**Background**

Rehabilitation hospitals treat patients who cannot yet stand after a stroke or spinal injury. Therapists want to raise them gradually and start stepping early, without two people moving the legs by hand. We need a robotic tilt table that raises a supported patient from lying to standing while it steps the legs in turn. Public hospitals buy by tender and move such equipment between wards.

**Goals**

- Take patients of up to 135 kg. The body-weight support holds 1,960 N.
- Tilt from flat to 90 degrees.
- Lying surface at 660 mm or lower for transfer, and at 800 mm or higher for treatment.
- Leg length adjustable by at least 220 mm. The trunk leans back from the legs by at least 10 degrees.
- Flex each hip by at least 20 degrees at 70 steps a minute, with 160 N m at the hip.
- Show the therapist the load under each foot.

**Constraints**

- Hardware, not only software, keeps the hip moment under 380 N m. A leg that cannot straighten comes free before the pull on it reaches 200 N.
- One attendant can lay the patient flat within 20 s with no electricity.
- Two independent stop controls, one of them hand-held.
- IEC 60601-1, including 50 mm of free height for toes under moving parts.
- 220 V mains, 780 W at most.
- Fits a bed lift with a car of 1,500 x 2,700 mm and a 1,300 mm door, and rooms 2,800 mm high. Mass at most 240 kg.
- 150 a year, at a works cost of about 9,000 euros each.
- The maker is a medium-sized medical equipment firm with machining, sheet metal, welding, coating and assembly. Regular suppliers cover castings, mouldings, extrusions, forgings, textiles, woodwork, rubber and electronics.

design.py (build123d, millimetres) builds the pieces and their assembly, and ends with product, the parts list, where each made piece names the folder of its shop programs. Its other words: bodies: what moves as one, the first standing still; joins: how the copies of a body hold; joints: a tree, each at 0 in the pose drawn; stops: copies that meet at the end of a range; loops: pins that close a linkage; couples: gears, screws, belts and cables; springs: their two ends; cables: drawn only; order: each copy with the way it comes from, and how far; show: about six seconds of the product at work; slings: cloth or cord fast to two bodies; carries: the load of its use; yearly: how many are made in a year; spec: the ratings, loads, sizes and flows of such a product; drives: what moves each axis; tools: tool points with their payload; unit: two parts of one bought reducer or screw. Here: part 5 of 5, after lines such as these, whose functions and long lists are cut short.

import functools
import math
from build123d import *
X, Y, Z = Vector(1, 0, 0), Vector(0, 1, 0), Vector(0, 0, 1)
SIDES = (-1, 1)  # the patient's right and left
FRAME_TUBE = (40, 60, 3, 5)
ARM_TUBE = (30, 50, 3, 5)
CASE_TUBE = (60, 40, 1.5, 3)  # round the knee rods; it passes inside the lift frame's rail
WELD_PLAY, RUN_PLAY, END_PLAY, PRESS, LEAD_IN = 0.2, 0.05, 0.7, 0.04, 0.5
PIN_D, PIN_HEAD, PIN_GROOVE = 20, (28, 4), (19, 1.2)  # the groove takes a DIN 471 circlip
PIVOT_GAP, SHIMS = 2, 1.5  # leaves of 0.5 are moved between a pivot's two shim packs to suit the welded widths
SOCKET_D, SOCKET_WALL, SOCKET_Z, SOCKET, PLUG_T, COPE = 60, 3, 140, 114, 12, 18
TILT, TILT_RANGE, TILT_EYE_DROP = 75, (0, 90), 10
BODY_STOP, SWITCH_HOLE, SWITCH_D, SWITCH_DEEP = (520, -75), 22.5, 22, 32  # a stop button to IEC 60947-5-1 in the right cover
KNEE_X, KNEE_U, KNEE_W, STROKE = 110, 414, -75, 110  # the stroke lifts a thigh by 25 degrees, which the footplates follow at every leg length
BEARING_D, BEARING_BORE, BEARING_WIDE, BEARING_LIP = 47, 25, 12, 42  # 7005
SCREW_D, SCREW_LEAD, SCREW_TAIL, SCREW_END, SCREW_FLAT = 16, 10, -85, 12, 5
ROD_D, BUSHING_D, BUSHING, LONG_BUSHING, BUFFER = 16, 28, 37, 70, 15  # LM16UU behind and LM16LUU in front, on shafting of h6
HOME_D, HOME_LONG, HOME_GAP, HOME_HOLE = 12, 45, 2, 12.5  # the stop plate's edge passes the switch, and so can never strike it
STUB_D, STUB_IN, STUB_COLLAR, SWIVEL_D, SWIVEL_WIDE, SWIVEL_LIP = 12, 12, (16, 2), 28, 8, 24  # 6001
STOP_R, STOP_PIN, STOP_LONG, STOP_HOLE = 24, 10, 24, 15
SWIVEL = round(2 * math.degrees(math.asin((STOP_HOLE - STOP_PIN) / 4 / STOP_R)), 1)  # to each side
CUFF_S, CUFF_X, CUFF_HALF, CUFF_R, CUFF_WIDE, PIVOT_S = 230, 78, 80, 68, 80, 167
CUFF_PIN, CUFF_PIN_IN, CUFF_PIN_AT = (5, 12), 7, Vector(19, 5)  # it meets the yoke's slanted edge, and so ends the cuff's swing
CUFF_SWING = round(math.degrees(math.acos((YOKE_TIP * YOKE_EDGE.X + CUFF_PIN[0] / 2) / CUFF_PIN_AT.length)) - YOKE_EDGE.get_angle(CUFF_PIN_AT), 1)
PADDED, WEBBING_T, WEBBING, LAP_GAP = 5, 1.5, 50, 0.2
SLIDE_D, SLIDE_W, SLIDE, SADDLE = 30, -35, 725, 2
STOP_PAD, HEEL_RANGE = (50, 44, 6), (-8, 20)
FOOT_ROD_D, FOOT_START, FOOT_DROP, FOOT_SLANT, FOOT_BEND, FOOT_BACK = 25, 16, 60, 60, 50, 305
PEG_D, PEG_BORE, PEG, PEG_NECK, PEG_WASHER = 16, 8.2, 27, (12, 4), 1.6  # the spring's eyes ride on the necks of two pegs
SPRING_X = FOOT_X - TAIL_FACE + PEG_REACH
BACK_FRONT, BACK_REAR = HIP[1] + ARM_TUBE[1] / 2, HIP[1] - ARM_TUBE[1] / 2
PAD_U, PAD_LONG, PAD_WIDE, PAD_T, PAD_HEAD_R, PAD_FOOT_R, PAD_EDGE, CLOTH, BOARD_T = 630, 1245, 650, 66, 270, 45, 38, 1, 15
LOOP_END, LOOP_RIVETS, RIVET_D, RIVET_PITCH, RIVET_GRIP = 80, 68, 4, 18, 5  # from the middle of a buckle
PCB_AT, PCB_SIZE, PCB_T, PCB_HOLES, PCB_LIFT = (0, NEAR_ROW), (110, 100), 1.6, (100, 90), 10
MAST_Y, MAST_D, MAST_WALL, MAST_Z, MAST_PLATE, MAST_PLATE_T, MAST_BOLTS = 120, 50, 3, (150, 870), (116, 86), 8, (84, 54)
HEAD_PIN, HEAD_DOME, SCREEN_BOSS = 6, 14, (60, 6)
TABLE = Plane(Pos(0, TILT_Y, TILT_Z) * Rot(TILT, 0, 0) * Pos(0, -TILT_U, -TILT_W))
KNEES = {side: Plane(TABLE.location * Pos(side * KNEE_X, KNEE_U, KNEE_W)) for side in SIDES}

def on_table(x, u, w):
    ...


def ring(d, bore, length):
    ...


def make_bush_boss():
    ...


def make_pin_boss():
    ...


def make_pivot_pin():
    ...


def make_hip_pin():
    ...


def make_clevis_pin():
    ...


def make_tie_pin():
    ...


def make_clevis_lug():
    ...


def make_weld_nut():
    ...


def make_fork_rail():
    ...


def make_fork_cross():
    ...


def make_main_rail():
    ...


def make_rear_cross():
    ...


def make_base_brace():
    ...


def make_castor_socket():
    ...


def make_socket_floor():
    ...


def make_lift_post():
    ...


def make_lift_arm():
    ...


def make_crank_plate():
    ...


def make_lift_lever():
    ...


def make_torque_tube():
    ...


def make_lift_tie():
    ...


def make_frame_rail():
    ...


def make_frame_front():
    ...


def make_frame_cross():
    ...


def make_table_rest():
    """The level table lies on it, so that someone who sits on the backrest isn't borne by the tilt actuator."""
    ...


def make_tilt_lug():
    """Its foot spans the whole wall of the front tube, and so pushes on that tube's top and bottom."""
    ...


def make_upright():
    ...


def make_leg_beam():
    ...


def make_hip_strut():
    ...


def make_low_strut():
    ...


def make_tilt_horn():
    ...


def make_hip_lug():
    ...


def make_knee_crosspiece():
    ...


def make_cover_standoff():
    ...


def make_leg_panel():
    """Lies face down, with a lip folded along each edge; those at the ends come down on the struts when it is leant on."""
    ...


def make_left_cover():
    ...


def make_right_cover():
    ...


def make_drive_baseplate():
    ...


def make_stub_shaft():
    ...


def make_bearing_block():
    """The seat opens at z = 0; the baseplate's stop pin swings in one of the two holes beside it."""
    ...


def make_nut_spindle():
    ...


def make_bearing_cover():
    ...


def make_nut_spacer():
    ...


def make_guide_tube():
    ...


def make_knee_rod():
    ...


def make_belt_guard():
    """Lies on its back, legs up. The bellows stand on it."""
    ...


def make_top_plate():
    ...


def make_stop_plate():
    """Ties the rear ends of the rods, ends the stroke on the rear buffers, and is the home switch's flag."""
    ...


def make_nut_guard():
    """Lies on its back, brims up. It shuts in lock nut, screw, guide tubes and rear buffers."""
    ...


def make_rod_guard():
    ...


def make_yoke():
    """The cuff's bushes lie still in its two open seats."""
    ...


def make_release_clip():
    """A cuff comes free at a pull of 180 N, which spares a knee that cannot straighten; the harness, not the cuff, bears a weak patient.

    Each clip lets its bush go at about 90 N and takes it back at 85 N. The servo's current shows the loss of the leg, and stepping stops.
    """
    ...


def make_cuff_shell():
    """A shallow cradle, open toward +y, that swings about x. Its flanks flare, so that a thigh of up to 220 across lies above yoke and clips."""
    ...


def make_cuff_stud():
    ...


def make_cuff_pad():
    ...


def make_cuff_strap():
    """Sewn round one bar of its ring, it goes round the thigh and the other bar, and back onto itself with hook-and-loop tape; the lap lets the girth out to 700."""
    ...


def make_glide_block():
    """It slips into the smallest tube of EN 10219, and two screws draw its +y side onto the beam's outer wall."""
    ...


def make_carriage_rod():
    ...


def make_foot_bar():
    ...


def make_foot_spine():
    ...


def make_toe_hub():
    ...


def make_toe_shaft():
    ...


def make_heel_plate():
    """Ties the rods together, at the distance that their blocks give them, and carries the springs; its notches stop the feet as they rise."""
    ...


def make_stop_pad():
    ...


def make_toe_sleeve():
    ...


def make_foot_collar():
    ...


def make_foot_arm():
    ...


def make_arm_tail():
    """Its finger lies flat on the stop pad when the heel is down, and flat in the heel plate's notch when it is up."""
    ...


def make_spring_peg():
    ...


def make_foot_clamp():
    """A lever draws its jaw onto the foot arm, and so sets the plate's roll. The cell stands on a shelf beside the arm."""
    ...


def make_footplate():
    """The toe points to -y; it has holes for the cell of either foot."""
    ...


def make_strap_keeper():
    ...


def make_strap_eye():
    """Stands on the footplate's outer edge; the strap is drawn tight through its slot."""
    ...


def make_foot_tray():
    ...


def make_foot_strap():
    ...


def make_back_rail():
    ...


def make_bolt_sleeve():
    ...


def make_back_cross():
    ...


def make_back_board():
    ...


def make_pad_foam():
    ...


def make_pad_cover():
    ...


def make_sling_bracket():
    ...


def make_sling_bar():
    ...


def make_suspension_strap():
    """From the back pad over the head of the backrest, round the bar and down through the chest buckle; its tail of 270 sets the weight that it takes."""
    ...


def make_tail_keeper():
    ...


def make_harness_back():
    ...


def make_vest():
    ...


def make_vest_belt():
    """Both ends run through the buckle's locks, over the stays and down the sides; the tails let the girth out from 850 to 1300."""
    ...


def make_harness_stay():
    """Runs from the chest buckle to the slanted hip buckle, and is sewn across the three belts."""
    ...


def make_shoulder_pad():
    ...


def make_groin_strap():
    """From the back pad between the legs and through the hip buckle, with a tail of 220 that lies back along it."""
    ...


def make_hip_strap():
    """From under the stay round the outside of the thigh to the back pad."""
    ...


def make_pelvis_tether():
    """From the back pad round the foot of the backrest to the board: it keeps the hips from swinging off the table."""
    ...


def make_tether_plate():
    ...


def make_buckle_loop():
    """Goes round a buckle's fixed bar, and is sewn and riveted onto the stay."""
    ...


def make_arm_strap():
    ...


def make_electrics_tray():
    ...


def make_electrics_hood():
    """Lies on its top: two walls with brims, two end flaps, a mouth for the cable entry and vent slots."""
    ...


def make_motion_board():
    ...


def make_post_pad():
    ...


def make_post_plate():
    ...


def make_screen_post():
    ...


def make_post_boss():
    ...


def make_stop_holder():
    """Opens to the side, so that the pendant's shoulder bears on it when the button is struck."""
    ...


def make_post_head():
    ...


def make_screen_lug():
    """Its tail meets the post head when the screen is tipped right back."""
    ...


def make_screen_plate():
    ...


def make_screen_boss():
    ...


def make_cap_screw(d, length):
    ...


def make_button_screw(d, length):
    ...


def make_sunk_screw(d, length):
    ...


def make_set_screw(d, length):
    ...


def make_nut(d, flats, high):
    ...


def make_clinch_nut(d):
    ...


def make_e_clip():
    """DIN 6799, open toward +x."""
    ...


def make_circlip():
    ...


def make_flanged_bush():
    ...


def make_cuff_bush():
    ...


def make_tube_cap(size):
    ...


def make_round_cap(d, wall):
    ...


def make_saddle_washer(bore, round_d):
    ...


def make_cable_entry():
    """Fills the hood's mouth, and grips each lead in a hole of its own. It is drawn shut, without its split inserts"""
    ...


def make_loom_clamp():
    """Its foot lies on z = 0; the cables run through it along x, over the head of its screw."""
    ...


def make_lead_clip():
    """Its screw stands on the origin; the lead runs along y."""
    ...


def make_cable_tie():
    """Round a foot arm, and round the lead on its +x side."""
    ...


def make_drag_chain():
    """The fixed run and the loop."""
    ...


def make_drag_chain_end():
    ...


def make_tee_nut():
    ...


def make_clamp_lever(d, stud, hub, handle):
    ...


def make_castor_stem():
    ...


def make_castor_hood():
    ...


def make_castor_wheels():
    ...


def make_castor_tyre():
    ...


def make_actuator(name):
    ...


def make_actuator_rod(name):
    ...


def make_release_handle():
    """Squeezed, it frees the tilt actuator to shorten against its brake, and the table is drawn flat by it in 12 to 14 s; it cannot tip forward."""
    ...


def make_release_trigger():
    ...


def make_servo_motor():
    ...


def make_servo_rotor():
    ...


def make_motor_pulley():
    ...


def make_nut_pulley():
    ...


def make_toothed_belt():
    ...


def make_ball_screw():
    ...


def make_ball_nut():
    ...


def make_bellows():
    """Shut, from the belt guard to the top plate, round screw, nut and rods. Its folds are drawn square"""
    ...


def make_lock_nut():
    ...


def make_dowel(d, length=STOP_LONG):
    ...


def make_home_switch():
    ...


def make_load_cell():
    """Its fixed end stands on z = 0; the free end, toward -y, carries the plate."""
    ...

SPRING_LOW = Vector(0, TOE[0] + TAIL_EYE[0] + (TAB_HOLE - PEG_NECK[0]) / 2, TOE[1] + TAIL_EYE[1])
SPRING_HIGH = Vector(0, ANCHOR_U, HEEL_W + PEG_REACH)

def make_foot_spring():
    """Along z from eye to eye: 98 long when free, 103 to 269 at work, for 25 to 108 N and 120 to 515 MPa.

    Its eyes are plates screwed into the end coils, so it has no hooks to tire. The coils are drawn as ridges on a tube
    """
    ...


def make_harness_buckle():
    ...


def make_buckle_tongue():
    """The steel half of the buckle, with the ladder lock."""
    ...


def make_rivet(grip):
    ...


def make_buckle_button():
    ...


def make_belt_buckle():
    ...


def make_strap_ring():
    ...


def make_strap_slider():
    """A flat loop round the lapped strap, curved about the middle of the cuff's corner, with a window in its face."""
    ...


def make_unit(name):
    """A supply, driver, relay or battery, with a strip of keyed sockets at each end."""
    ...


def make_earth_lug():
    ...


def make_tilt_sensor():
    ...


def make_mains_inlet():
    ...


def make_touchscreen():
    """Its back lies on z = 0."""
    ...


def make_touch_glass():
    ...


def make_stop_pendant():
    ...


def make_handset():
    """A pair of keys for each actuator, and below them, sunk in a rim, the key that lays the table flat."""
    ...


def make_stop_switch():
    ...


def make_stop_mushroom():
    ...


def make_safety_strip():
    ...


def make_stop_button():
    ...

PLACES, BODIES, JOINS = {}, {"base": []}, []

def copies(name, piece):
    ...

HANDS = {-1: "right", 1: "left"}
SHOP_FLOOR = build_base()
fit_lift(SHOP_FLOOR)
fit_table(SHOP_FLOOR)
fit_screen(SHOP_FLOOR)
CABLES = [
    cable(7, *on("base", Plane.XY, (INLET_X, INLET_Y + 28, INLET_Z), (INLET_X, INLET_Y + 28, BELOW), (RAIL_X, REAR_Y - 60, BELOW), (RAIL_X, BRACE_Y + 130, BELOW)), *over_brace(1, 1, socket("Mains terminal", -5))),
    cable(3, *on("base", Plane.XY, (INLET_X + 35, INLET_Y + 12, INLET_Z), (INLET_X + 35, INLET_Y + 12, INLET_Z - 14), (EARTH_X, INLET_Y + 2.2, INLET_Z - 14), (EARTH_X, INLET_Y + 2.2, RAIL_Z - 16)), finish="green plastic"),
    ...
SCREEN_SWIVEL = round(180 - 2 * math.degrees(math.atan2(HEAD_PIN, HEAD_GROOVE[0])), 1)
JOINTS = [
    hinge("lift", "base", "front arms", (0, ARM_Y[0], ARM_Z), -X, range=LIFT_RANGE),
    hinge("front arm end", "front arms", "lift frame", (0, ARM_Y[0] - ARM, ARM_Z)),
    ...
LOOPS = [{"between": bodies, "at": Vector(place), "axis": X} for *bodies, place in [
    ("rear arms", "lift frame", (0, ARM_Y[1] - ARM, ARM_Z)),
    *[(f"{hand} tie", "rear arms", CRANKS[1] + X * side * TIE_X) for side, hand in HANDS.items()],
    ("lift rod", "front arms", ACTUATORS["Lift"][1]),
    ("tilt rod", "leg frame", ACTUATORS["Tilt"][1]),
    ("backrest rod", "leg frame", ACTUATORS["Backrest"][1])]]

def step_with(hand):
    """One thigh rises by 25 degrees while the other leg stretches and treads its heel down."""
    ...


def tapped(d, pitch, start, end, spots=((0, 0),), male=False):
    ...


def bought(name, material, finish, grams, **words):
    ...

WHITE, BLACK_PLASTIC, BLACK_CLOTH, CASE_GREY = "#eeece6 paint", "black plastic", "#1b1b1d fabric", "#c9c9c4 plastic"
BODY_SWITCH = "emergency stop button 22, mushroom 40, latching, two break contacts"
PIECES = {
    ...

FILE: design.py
    "Stop switch": bought(BODY_SWITCH, "PA6 V0", "#e3b91c plastic", 35, threads=tapped(SWITCH_D, 1, 0, -12, male=True)),
    "Stop mushroom": bought(BODY_SWITCH, "PA6 V0", "#d0202a plastic", 10),
    "Ring nut": bought("panel nut M22 x 1", "PA6", BLACK_PLASTIC, 2, threads=tapped(SWITCH_D, 1, 0, 6)),
    "Handset": bought("handset 24 V for the actuator control box, nine keys with emergency lowering", "ABS", CASE_GREY, 160),
    "Safety strip": bought("self-adhesive safety edge switch 30 x 12, 520 long, trips at 30 N, overtravel 5, four wires", "PVC", CASE_GREY, 150),
}

if __name__ == "__main__":
    assembly = Compound(children=[
        *copies("Fork cross", make_fork_cross()),  # Fork cross
        *copies("Fork rail", make_fork_rail()),  # Fork rail
        *copies("Main rail", make_main_rail()),  # Main rail
        *copies("Rear cross", make_rear_cross()),  # Rear cross
        *copies("Base brace", make_base_brace()),  # Base brace
        *copies("Clevis lug", make_clevis_lug()),  # Clevis lug
        *copies("Castor socket", make_castor_socket()),  # Castor socket
        *copies("Socket floor", make_socket_floor()),  # Socket floor
        *copies("Lift post", make_lift_post()),  # Lift post
        *copies("Pin boss", make_pin_boss()),  # Pin boss
        *copies("Post pad", make_post_pad()),  # Post pad
        *copies("Weld nut", make_weld_nut()),  # Weld nut
        *copies("Frame cap", make_tube_cap(FRAME_TUBE)),  # Frame cap
        *copies("Socket cap", make_round_cap(SOCKET_D, SOCKET_WALL)),  # Socket cap
        *copies("Castor stem", make_castor_stem()),  # Castor stem
        *copies("Castor hood", make_castor_hood()),  # Castor hood
        *copies("Castor wheels", make_castor_wheels()),  # Castor wheels
        *copies("Castor tyre", make_castor_tyre()),  # Castor tyre
        *copies("Loom clamp", make_loom_clamp()),  # Loom clamp
        *copies("Mains inlet", make_mains_inlet()),  # Mains inlet
        *copies("Button screw M5x12", make_button_screw(5, 12)),  # Button screw M5x12
        *copies("Earth lug", make_earth_lug()),  # Earth lug
        *copies("Earth screw", make_button_screw(5, 8)),  # Earth screw
        *copies("Torque tube", make_torque_tube()),  # Torque tube
        *copies("Lift lever", make_lift_lever()),  # Lift lever
        *copies("Crank plate", make_crank_plate()),  # Crank plate
        *copies("Lift arm", make_lift_arm()),  # Lift arm
        *copies("Bush boss", make_bush_boss()),  # Bush boss
        *copies("Flanged bush", make_flanged_bush()),  # Flanged bush
        *copies("Arm cap", make_tube_cap(ARM_TUBE)),  # Arm cap
        *copies("Shim pack", ring(28, PIN_D + 0.1, SHIMS)),  # Shim pack
        *copies("Pivot pin", make_pivot_pin()),  # Pivot pin
        *copies("Circlip", make_circlip()),  # Circlip
        *copies("Lift tie", make_lift_tie()),  # Lift tie
        *copies("Tie pin", make_tie_pin()),  # Tie pin
        *copies("E-clip", make_e_clip()),  # E-clip
        *copies("Lift actuator", make_actuator("Lift")),  # Lift actuator
        *copies("Lift actuator rod", make_actuator_rod("Lift")),  # Lift actuator rod
        *copies("Clevis pin", make_clevis_pin()),  # Clevis pin
        *copies("Frame front", make_frame_front()),  # Frame front
        *copies("Frame rail", make_frame_rail()),  # Frame rail
        *copies("Frame cross", make_frame_cross()),  # Frame cross
        *copies("Tilt lug", make_tilt_lug()),  # Tilt lug
        *copies("Upright", make_upright()),  # Upright
        *copies("Table rest", make_table_rest()),  # Table rest
        *copies("Hip strut", make_hip_strut()),  # Hip strut
        *copies("Leg beam", make_leg_beam()),  # Leg beam
        *copies("Low strut", make_low_strut()),  # Low strut
        *copies("Knee crosspiece", make_knee_crosspiece()),  # Knee crosspiece
        *copies("Tilt horn", make_tilt_horn()),  # Tilt horn
        *copies("Hip lug", make_hip_lug()),  # Hip lug
        *copies("Cover standoff", make_cover_standoff()),  # Cover standoff
        *copies("Glide block", make_glide_block()),  # Glide block
        *copies("Button screw M8x20", make_button_screw(8, 20)),  # Button screw M8x20
        *copies("Drive baseplate", make_drive_baseplate()),  # Drive baseplate
        *copies("Stop pin", make_dowel(STOP_PIN)),  # Stop pin
        *copies("Stub shaft", make_stub_shaft()),  # Stub shaft
        *copies("Guide tube", make_guide_tube()),  # Guide tube
        *copies("Long bushing", ring(BUSHING_D, ROD_D + RUN_PLAY, LONG_BUSHING)),  # Long bushing
        *copies("Linear bushing", ring(BUSHING_D, ROD_D + RUN_PLAY, BUSHING)),  # Linear bushing
        *copies("Nut bearing outer", ring(BEARING_D, 33.1, BEARING_WIDE)),  # Nut bearing outer
        *copies("Nut bearing inner", ring(33, BEARING_BORE, BEARING_WIDE)),  # Nut bearing inner
        *copies("Bearing cover", make_bearing_cover()),  # Bearing cover
        *copies("Button screw M4x10", make_button_screw(4, 10)),  # Button screw M4x10
        *copies("Nut spindle", make_nut_spindle()),  # Nut spindle
        *copies("Nut spacer", make_nut_spacer()),  # Nut spacer
        *copies("Lock nut", make_lock_nut()),  # Lock nut
        *copies("Nut pulley", make_nut_pulley()),  # Nut pulley
        *copies("Servo motor", make_servo_motor()),  # Servo motor
        *copies("Servo rotor", make_servo_rotor()),  # Servo rotor
        *copies("Cap screw M5x20", make_cap_screw(5, 20)),  # Cap screw M5x20
        *copies("Motor nut", make_nut(5, 8, 4.7)),  # Motor nut
        *copies("Motor pulley", make_motor_pulley()),  # Motor pulley
        *copies("Set screw M4x6", make_set_screw(4, 6)),  # Set screw M4x6
        *copies("Toothed belt", make_toothed_belt()),  # Toothed belt
        *copies("Ball nut", make_ball_nut()),  # Ball nut
        *copies("Ball screw", make_ball_screw()),  # Ball screw
        *copies("Cap screw M5x25", make_cap_screw(5, 25)),  # Cap screw M5x25
        *copies("Belt guard", make_belt_guard()),  # Belt guard
        *copies("Button screw M4x8", make_button_screw(4, 8)),  # Button screw M4x8
        *copies("Home switch", make_home_switch()),  # Home switch
        *copies("Switch nut", make_nut(HOME_D, 18, 6)),  # Switch nut
        *copies("Knee rod", make_knee_rod()),  # Knee rod
        *copies("Rod buffer", ring(24, ROD_D - 0.5, BUFFER)),  # Rod buffer
        *copies("Bellows", make_bellows()),  # Bellows
        *copies("Top plate", make_top_plate()),  # Top plate
        *copies("Cap screw M8x25", make_cap_screw(8, 25)),  # Cap screw M8x25
        *copies("Stop plate", make_stop_plate()),  # Stop plate
        *copies("End buffer", ring(BUSHING_D, ROD_D + 2, BUFFER)),  # End buffer
        *copies("Nut guard", make_nut_guard()),  # Nut guard
        *copies("Rod guard", make_rod_guard()),  # Rod guard
        *copies("Guard cap", make_tube_cap(CASE_TUBE)),  # Guard cap
        *copies("Cap screw M6x20", make_cap_screw(6, 20)),  # Cap screw M6x20
        *copies("End washer", ring(24, 8.4, 2)),  # End washer
        *copies("Swivel bearing inner", ring(17.1, STUB_D, SWIVEL_WIDE)),  # Swivel bearing inner
        *copies("Swivel bearing outer", ring(SWIVEL_D, 17.2, SWIVEL_WIDE)),  # Swivel bearing outer
        *copies("Bearing block", make_bearing_block()),  # Bearing block
        *copies("Tilt sensor", make_tilt_sensor()),  # Tilt sensor

        *copies("Foot bar", make_foot_bar()),  # Foot bar
        *copies("Foot spine", make_foot_spine()),  # Foot spine
        *copies("Toe hub", make_toe_hub()),  # Toe hub
        *copies("Stop pad", make_stop_pad()),  # Stop pad
        *copies("Safety strip", make_safety_strip()),  # Safety strip
        *copies("Toe shaft", make_toe_shaft()),  # Toe shaft
        *copies("Set screw M8x10", make_set_screw(8, 10)),  # Set screw M8x10
        *copies("Foot collar", make_foot_collar()),  # Foot collar
        *copies("Foot arm", make_foot_arm()),  # Foot arm
        *copies("Foot clamp", make_foot_clamp()),  # Foot clamp
        *copies("Arm saddle", make_saddle_washer(10.5, FOOT_ROD_D)),  # Arm saddle
        *copies("Arm tail", make_arm_tail()),  # Arm tail
        *copies("Cap screw M10x35", make_cap_screw(10, 35)),  # Cap screw M10x35
        *copies("Toe sleeve", make_toe_sleeve()),  # Toe sleeve
        *copies("Short clamp lever", make_clamp_lever(6, 10, 22, 63)),  # Short clamp lever
        *copies("Long clamp lever", make_clamp_lever(8, 25, 45, 92)),  # Long clamp lever
        *copies("Load cell", make_load_cell()),  # Load cell
        *copies("Cap screw M8x50", make_cap_screw(8, 50)),  # Cap screw M8x50
        *copies("Footplate", make_footplate()),  # Footplate
        *copies("Countersunk screw M8x30", make_sunk_screw(8, 30)),  # Countersunk screw M8x30
        *copies("Foot tray", make_foot_tray()),  # Foot tray
        *copies("Strap eye", make_strap_eye()),  # Strap eye
        *copies("Foot strap", make_foot_strap()),  # Foot strap
        *copies("Strap keeper", make_strap_keeper()),  # Strap keeper
        *copies("Carriage rod", make_carriage_rod()),  # Carriage rod
        *copies("Countersunk screw M12x35", make_sunk_screw(12, 35)),  # Countersunk screw M12x35
        *copies("Lead clip", make_lead_clip()),  # Lead clip
        *copies("Cable tie", make_cable_tie()),  # Cable tie
        *copies("Drag chain", make_drag_chain()),  # Drag chain
        *copies("Drag chain end", make_drag_chain_end()),  # Drag chain end
        *copies("Button screw M5x10", make_button_screw(5, 10)),  # Button screw M5x10
        *copies("Heel plate", make_heel_plate()),  # Heel plate
        *copies("Saddle washer", make_saddle_washer(8.4, SLIDE_D)),  # Saddle washer
        *copies("Foot spring", make_foot_spring()),  # Foot spring
        *copies("Spring peg", make_spring_peg()),  # Spring peg
        *copies("Peg washer", ring(16, 8.4, PEG_WASHER)),  # Peg washer
        *copies("Button screw M8x40", make_button_screw(8, 40)),  # Button screw M8x40
        *copies("Leg actuator", make_actuator("Leg")),  # Leg actuator
        *copies("Leg actuator rod", make_actuator_rod("Leg")),  # Leg actuator rod
        *copies("Tilt actuator", make_actuator("Tilt")),  # Tilt actuator
        *copies("Tilt actuator rod", make_actuator_rod("Tilt")),  # Tilt actuator rod
        *copies("Back rail", make_back_rail()),  # Back rail
        *copies("Back cross", make_back_cross()),  # Back cross
        *copies("Bolt sleeve", make_bolt_sleeve()),  # Bolt sleeve
        *copies("Sling bar", make_sling_bar()),  # Sling bar
        *copies("Sling bracket", make_sling_bracket()),  # Sling bracket
        *copies("Back board", make_back_board()),  # Back board
        *copies("Tee nut", make_tee_nut()),  # Tee nut
        *copies("Pad foam", make_pad_foam()),  # Pad foam
        *copies("Pad cover", make_pad_cover()),  # Pad cover
        *copies("Button screw M6x16", make_button_screw(6, 16)),  # Button screw M6x16
        *copies("Electrics tray", make_electrics_tray()),  # Electrics tray
        *copies("Board standoff", ring(4.2, 3, PCB_LIFT)),  # Board standoff
        *copies("Clinch nut", make_clinch_nut(4)),  # Clinch nut
        *copies("Earth nut", make_clinch_nut(5)),  # Earth nut
        *copies("Motion board", make_motion_board()),  # Motion board
        *copies("Cap screw M3x6", make_cap_screw(3, 6)),  # Cap screw M3x6
        *copies("Servo driver", make_unit("Servo driver")),  # Servo driver
        *copies("Safety relay", make_unit("Safety relay")),  # Safety relay
        *copies("Mains terminal", make_unit("Mains terminal")),  # Mains terminal
        *copies("Battery", make_unit("Battery")),  # Battery
        *copies("Logic supply", make_unit("Logic supply")),  # Logic supply
        *copies("Brake chopper", make_unit("Brake chopper")),  # Brake chopper
        *copies("Control box", make_unit("Control box")),  # Control box
        *copies("Servo supply", make_unit("Servo supply")),  # Servo supply
        *copies("Actuator supply", make_unit("Actuator supply")),  # Actuator supply
        *copies("Backup module", make_unit("Backup module")),  # Backup module
        *copies("Drive contactor", make_unit("Drive contactor")),  # Drive contactor
        *copies("Release handle", make_release_handle()),  # Release handle
        *copies("Release trigger", make_release_trigger()),  # Release trigger
        *copies("Electrics hood", make_electrics_hood()),  # Electrics hood
        *copies("Cable entry", make_cable_entry()),  # Cable entry
        *copies("Hip pin", make_hip_pin()),  # Hip pin
        *copies("Backrest actuator", make_actuator("Backrest")),  # Backrest actuator
        *copies("Backrest actuator rod", make_actuator_rod("Backrest")),  # Backrest actuator rod
        *copies("Leg panel", make_leg_panel()),  # Leg panel
        *copies("Right cover", make_right_cover()),  # Right cover
        *copies("Stop switch", make_stop_switch()),  # Stop switch
        *copies("Stop mushroom", make_stop_mushroom()),  # Stop mushroom
        *copies("Ring nut", make_nut(SWITCH_D, 27, 6)),  # Ring nut
        *copies("Yoke", make_yoke()),  # Yoke
        *copies("Button screw M6x12", make_button_screw(6, 12)),  # Button screw M6x12
        *copies("Release clip", make_release_clip()),  # Release clip
        *copies("Button screw M4x12", make_button_screw(4, 12)),  # Button screw M4x12
        *copies("Cuff shell", make_cuff_shell()),  # Cuff shell
        *copies("Cuff stud", make_cuff_stud()),  # Cuff stud
        *copies("Cuff bush", make_cuff_bush()),  # Cuff bush
        *copies("Cuff pin", make_dowel(*CUFF_PIN)),  # Cuff pin
        *copies("Strap ring", make_strap_ring()),  # Strap ring
        *copies("Strap slider", make_strap_slider()),  # Strap slider
        *copies("Cuff pad", make_cuff_pad()),  # Cuff pad
        *copies("Cuff strap", make_cuff_strap()),  # Cuff strap
        *copies("Left cover", make_left_cover()),  # Left cover
        *copies("Vest", make_vest()),  # Vest
        *copies("Vest belt", make_vest_belt()),  # Vest belt
        *copies("Harness back", make_harness_back()),  # Harness back
        *copies("Harness stay", make_harness_stay()),  # Harness stay
        *copies("Hip strap", make_hip_strap()),  # Hip strap
        *copies("Short rivet", make_rivet(2 * WEBBING_T)),  # Short rivet
        *copies("Groin strap", make_groin_strap()),  # Groin strap
        *copies("Shoulder pad", make_shoulder_pad()),  # Shoulder pad
        *copies("Suspension strap", make_suspension_strap()),  # Suspension strap
        *copies("Tail keeper", make_tail_keeper()),  # Tail keeper
        *copies("Harness buckle", make_harness_buckle()),  # Harness buckle
        *copies("Buckle button", make_buckle_button()),  # Buckle button
        *copies("Buckle tongue", make_buckle_tongue()),  # Buckle tongue
        *copies("Buckle loop", make_buckle_loop()),  # Buckle loop
        *copies("Long rivet", make_rivet(RIVET_GRIP)),  # Long rivet
        *copies("Arm strap", make_arm_strap()),  # Arm strap
        *copies("Belt buckle", make_belt_buckle()),  # Belt buckle
        *copies("Pelvis tether", make_pelvis_tether()),  # Pelvis tether
        *copies("Tether plate", make_tether_plate()),  # Tether plate
        *copies("Post plate", make_post_plate()),  # Post plate
        *copies("Screen post", make_screen_post()),  # Screen post
        *copies("Stop holder", make_stop_holder()),  # Stop holder
        *copies("Post boss", make_post_boss()),  # Post boss
        *copies("Post cap", make_round_cap(MAST_D, MAST_WALL)),  # Post cap
        *copies("Button screw M8x16", make_button_screw(8, 16)),  # Button screw M8x16
        *copies("Handset", make_handset()),  # Handset
        *copies("Stop pendant", make_stop_pendant()),  # Stop pendant
        *copies("Stop button", make_stop_button()),  # Stop button
        *copies("Post head", make_post_head()),  # Post head
        *copies("Head pin", make_dowel(HEAD_PIN)),  # Head pin
        *copies("Friction screw", make_set_screw(6, 10)),  # Friction screw
        *copies("Screen plate", make_screen_plate()),  # Screen plate
        *copies("Screen boss", make_screen_boss()),  # Screen boss
        *copies("Screen lug", make_screen_lug()),  # Screen lug
        *copies("Touchscreen", make_touchscreen()),  # Touchscreen
        *copies("Touch glass", make_touch_glass()),  # Touch glass
    ])

PATIENT = 1325  # newtons, for 135 kg

product = {
    "name": "Tilt table gait rehabilitation robot",
    "yearly": 150,
    "pieces": PIECES,
    "bodies": BODIES,
    "joins": JOINS,
    "joints": JOINTS,
    "loops": LOOPS,
    "couples": [couple for k, hand in enumerate(HANDS.values(), 1) for couple in (
        {"follows": f"{hand} ball nut", "drive": f"{hand} knee", "ratio": -360 / SCREW_LEAD, "between": [f"Ball nut-{k}", f"Ball screw-{k}"], "unit": True},
        {"follows": f"{hand} servo", "drive": f"{hand} ball nut", "between": [f"Motor pulley-{k}", f"Nut pulley-{k}"], "belt": f"Toothed belt-{k}"})],
    "stops": [stop for k, hand in enumerate(HANDS.values(), 1) for stop in (
        {"joint": f"{hand} knee", "at": 0, "between": [f"Rod buffer-{2 * k}", f"Long bushing-{2 * k}"]},
        {"joint": f"{hand} knee", "at": STROKE, "between": [f"Stop plate-{k}", f"End buffer-{2 * k}"]},
        *[{"joint": f"{hand} swivel", "at": side * SWIVEL, "between": [f"Stop pin-{2 * k}", f"Bearing block-{2 * k}"]} for side in SIDES],
        *[{"joint": f"{hand} cuff", "at": side * CUFF_SWING, "between": [f"Cuff pin-{2 * k - (side < 0)}", f"Yoke-{k}"]} for side in SIDES],
        {"joint": f"{hand} heel", "at": HEEL_RANGE[0], "between": [f"Arm tail-{k}", f"Stop pad-{k}"]},
        {"joint": f"{hand} heel", "at": HEEL_RANGE[1], "between": [f"Arm tail-{k}", "Heel plate-1"]})]
    + [{"joint": "tilt", "at": TILT_RANGE[0] - TILT, "between": ["Tilt horn-1", "Table rest-1"]}]
    + [{"joint": "screen swivel", "at": side * SCREEN_SWIVEL, "between": ["Head pin-1", "Friction screw-1"]} for side in SIDES],
    "springs": [{"copy": f"Foot spring-{k}", "from": ["carriage", on_table(*(SPRING_HIGH + X * side * SPRING_X))],
                 "to": [f"{HANDS[side]} foot", on_table(*(SPRING_LOW + X * side * SPRING_X))]} for k, side in enumerate(SIDES, 1)],
    "slings": [[f"Bellows-{k}", f"{hand} drive", f"{hand} ram"] for k, hand in enumerate(HANDS.values(), 1)],
    # Each actuator's force times its lever where the load is greatest. Its "brake" is its self-locking worm
    # The knees: the servo supply's 300 W give 500 N at full speed; up to 250 mm/s, 0.8 N m through 2:1 and a lead of 10 give 880 N, and the driver's 6.3 A allow no more
    # The buffers end the stroke before a footplate reaches its stop. A shorter step is set on the screen, and the Motion board also ends it if a strap pulls on a foot
    "drives": [
        {"joint": "lift", "by": ["Lift actuator-1", "Lift actuator rod-1"], "rated": 1300, "peak": 1300, "speed": 2.4, "brake": True},
        {"joint": "tilt", "by": ["Tilt actuator-1", "Tilt actuator rod-1"], "rated": 1790, "peak": 1790, "speed": 1.9, "brake": True},
        {"joint": "recline", "by": ["Backrest actuator-1", "Backrest actuator rod-1"], "rated": 1220, "peak": 1220, "speed": 1.2, "brake": True},
        {"joint": "leg length", "by": ["Leg actuator-1", "Leg actuator rod-1"], "rated": 3000, "peak": 3000, "speed": 8, "brake": True},
        *[{"joint": f"{hand} knee", "by": [f"Servo motor-{k}", f"Servo rotor-{k}"], "rated": 500, "peak": 880, "speed": 450, "brake": True} for k, hand in enumerate(HANDS.values(), 1)],
    ],
    # A patient of 135 kg: trunk on the pad, a leg in each cuff
    "tools": [{"on": "Pad cover-1", "at": on_table(0, 1050, BACK_FRONT + PAD_T), "payload_kg": 101},
              *[{"on": f"Cuff pad-{k}", "at": KNEES[side].from_local_coords((0, 0, CUFF_S - CUFF_HALF + PADDED)), "payload_kg": 17} for k, side in enumerate(SIDES, 1)]],
    "carries": [{"on": ["Footplate-1", "Footplate-2"], "newtons": PATIENT}],
    # Rails
    #   220 V 3.2 A  Mains inlet (switch, fuses, filter) > mains lead > Mains terminal > Servo supply and Actuator supply; earth leads to base, lift frame, leg frame, tray and hood
    #   48 V 6.25 A  Servo supply > both Servo drivers and the Brake chopper, which takes what they give back
    #                a driver draws its motor's power, not its phase current: 5 A for the full push at stepping speed, and the legs push in turn
    #   24 V 12.5 A  Actuator supply, or the Battery if the mains fails > Backup module > Drive contactor > Control box > one actuator at a time
    #                Backup module > Logic supply, and from its terminals the Control box's logic and the Handset, so that the encoders count on through a stop
    #   12 V 5 A     Logic supply > Motion board > Touchscreen 2.5 A, Safety relay, home switches
    #   5 V 0.1 A    the Motion board's regulator > its chips, load cells and tilt sensor
    #   Switched off or without mains, all but the servos runs on for 5 min, which takes 0.13 Ah of the Battery's 1.3, and laying the table flat 0.14 Ah;
    #   then the Backup module parts the Battery from every load until the mains is back
    # Loads and inputs
    #   Servo motors with brake, 6.3 A              Servo drivers, 7 mm leads; encoders by the 5 mm leads beside them
    #   Lift, tilt (9 A), leg, backrest actuators   Control box, channels 1 to 4; each 6 mm lead also carries the Hall encoder
    #   Handset                                     Control box, 5 mm lead; its keys work only while held, with the computer off too, and after a stop only when pressed anew
    #   Load cells, home switches, tilt sensor      Motion board, 4 and 3 mm leads to the sockets on its foot edge
    #   Touchscreen                                 Motion board, 7 mm lead with RS-485 and 12 V on cores of 1 mm2, which lose 0.45 V
    #   Stop pendant, Stop switch                   Safety relay, 5 mm leads; the relay opens both drivers' safe torque off, the Control box's stop input and the Drive contactor
    #   Drive contactor, coil 24 V 0.15 A           Safety relay, 4 mm lead with the mirror contact for its feedback loop; open, it parts the actuators from supply and Battery
    #   Safety strip                                Control box, 4 mm lead; it stops and backs off the axis, and bars only lift down, tilt up and leg out
    #   Servo drivers and Control box               Motion board, 3 mm RS-485 links; the board can also drop the Safety relay
    #   The Release handle lays the table flat by its Bowden cable, with no current at all
    "cables": CABLES,
    "order": SHOP_FLOOR.steps,
    "show": [
        {"move": {"lift": 30, "tilt": -TILT}, "seconds": 1.5},
        {"move": {"leg length": 90, "recline": 10}, "seconds": 0.8},
        {"move": {"tilt": 0, "recline": 4}, "seconds": 1.5},
        *[{"move": step_with(hand), "seconds": 0.75} for hand in 2 * list(HANDS.values())],
        {"move": {**step_with(None), "lift": 0, "leg length": 0, "recline": 0}, "seconds": 1},
    ],
    "spec": {"grams": 200000,
             "volts": 220, "watts": 780,
             "loads": [{"on": "Sling bar-1", "newtons": 1960, "way": -TABLE.y_dir}]},
}
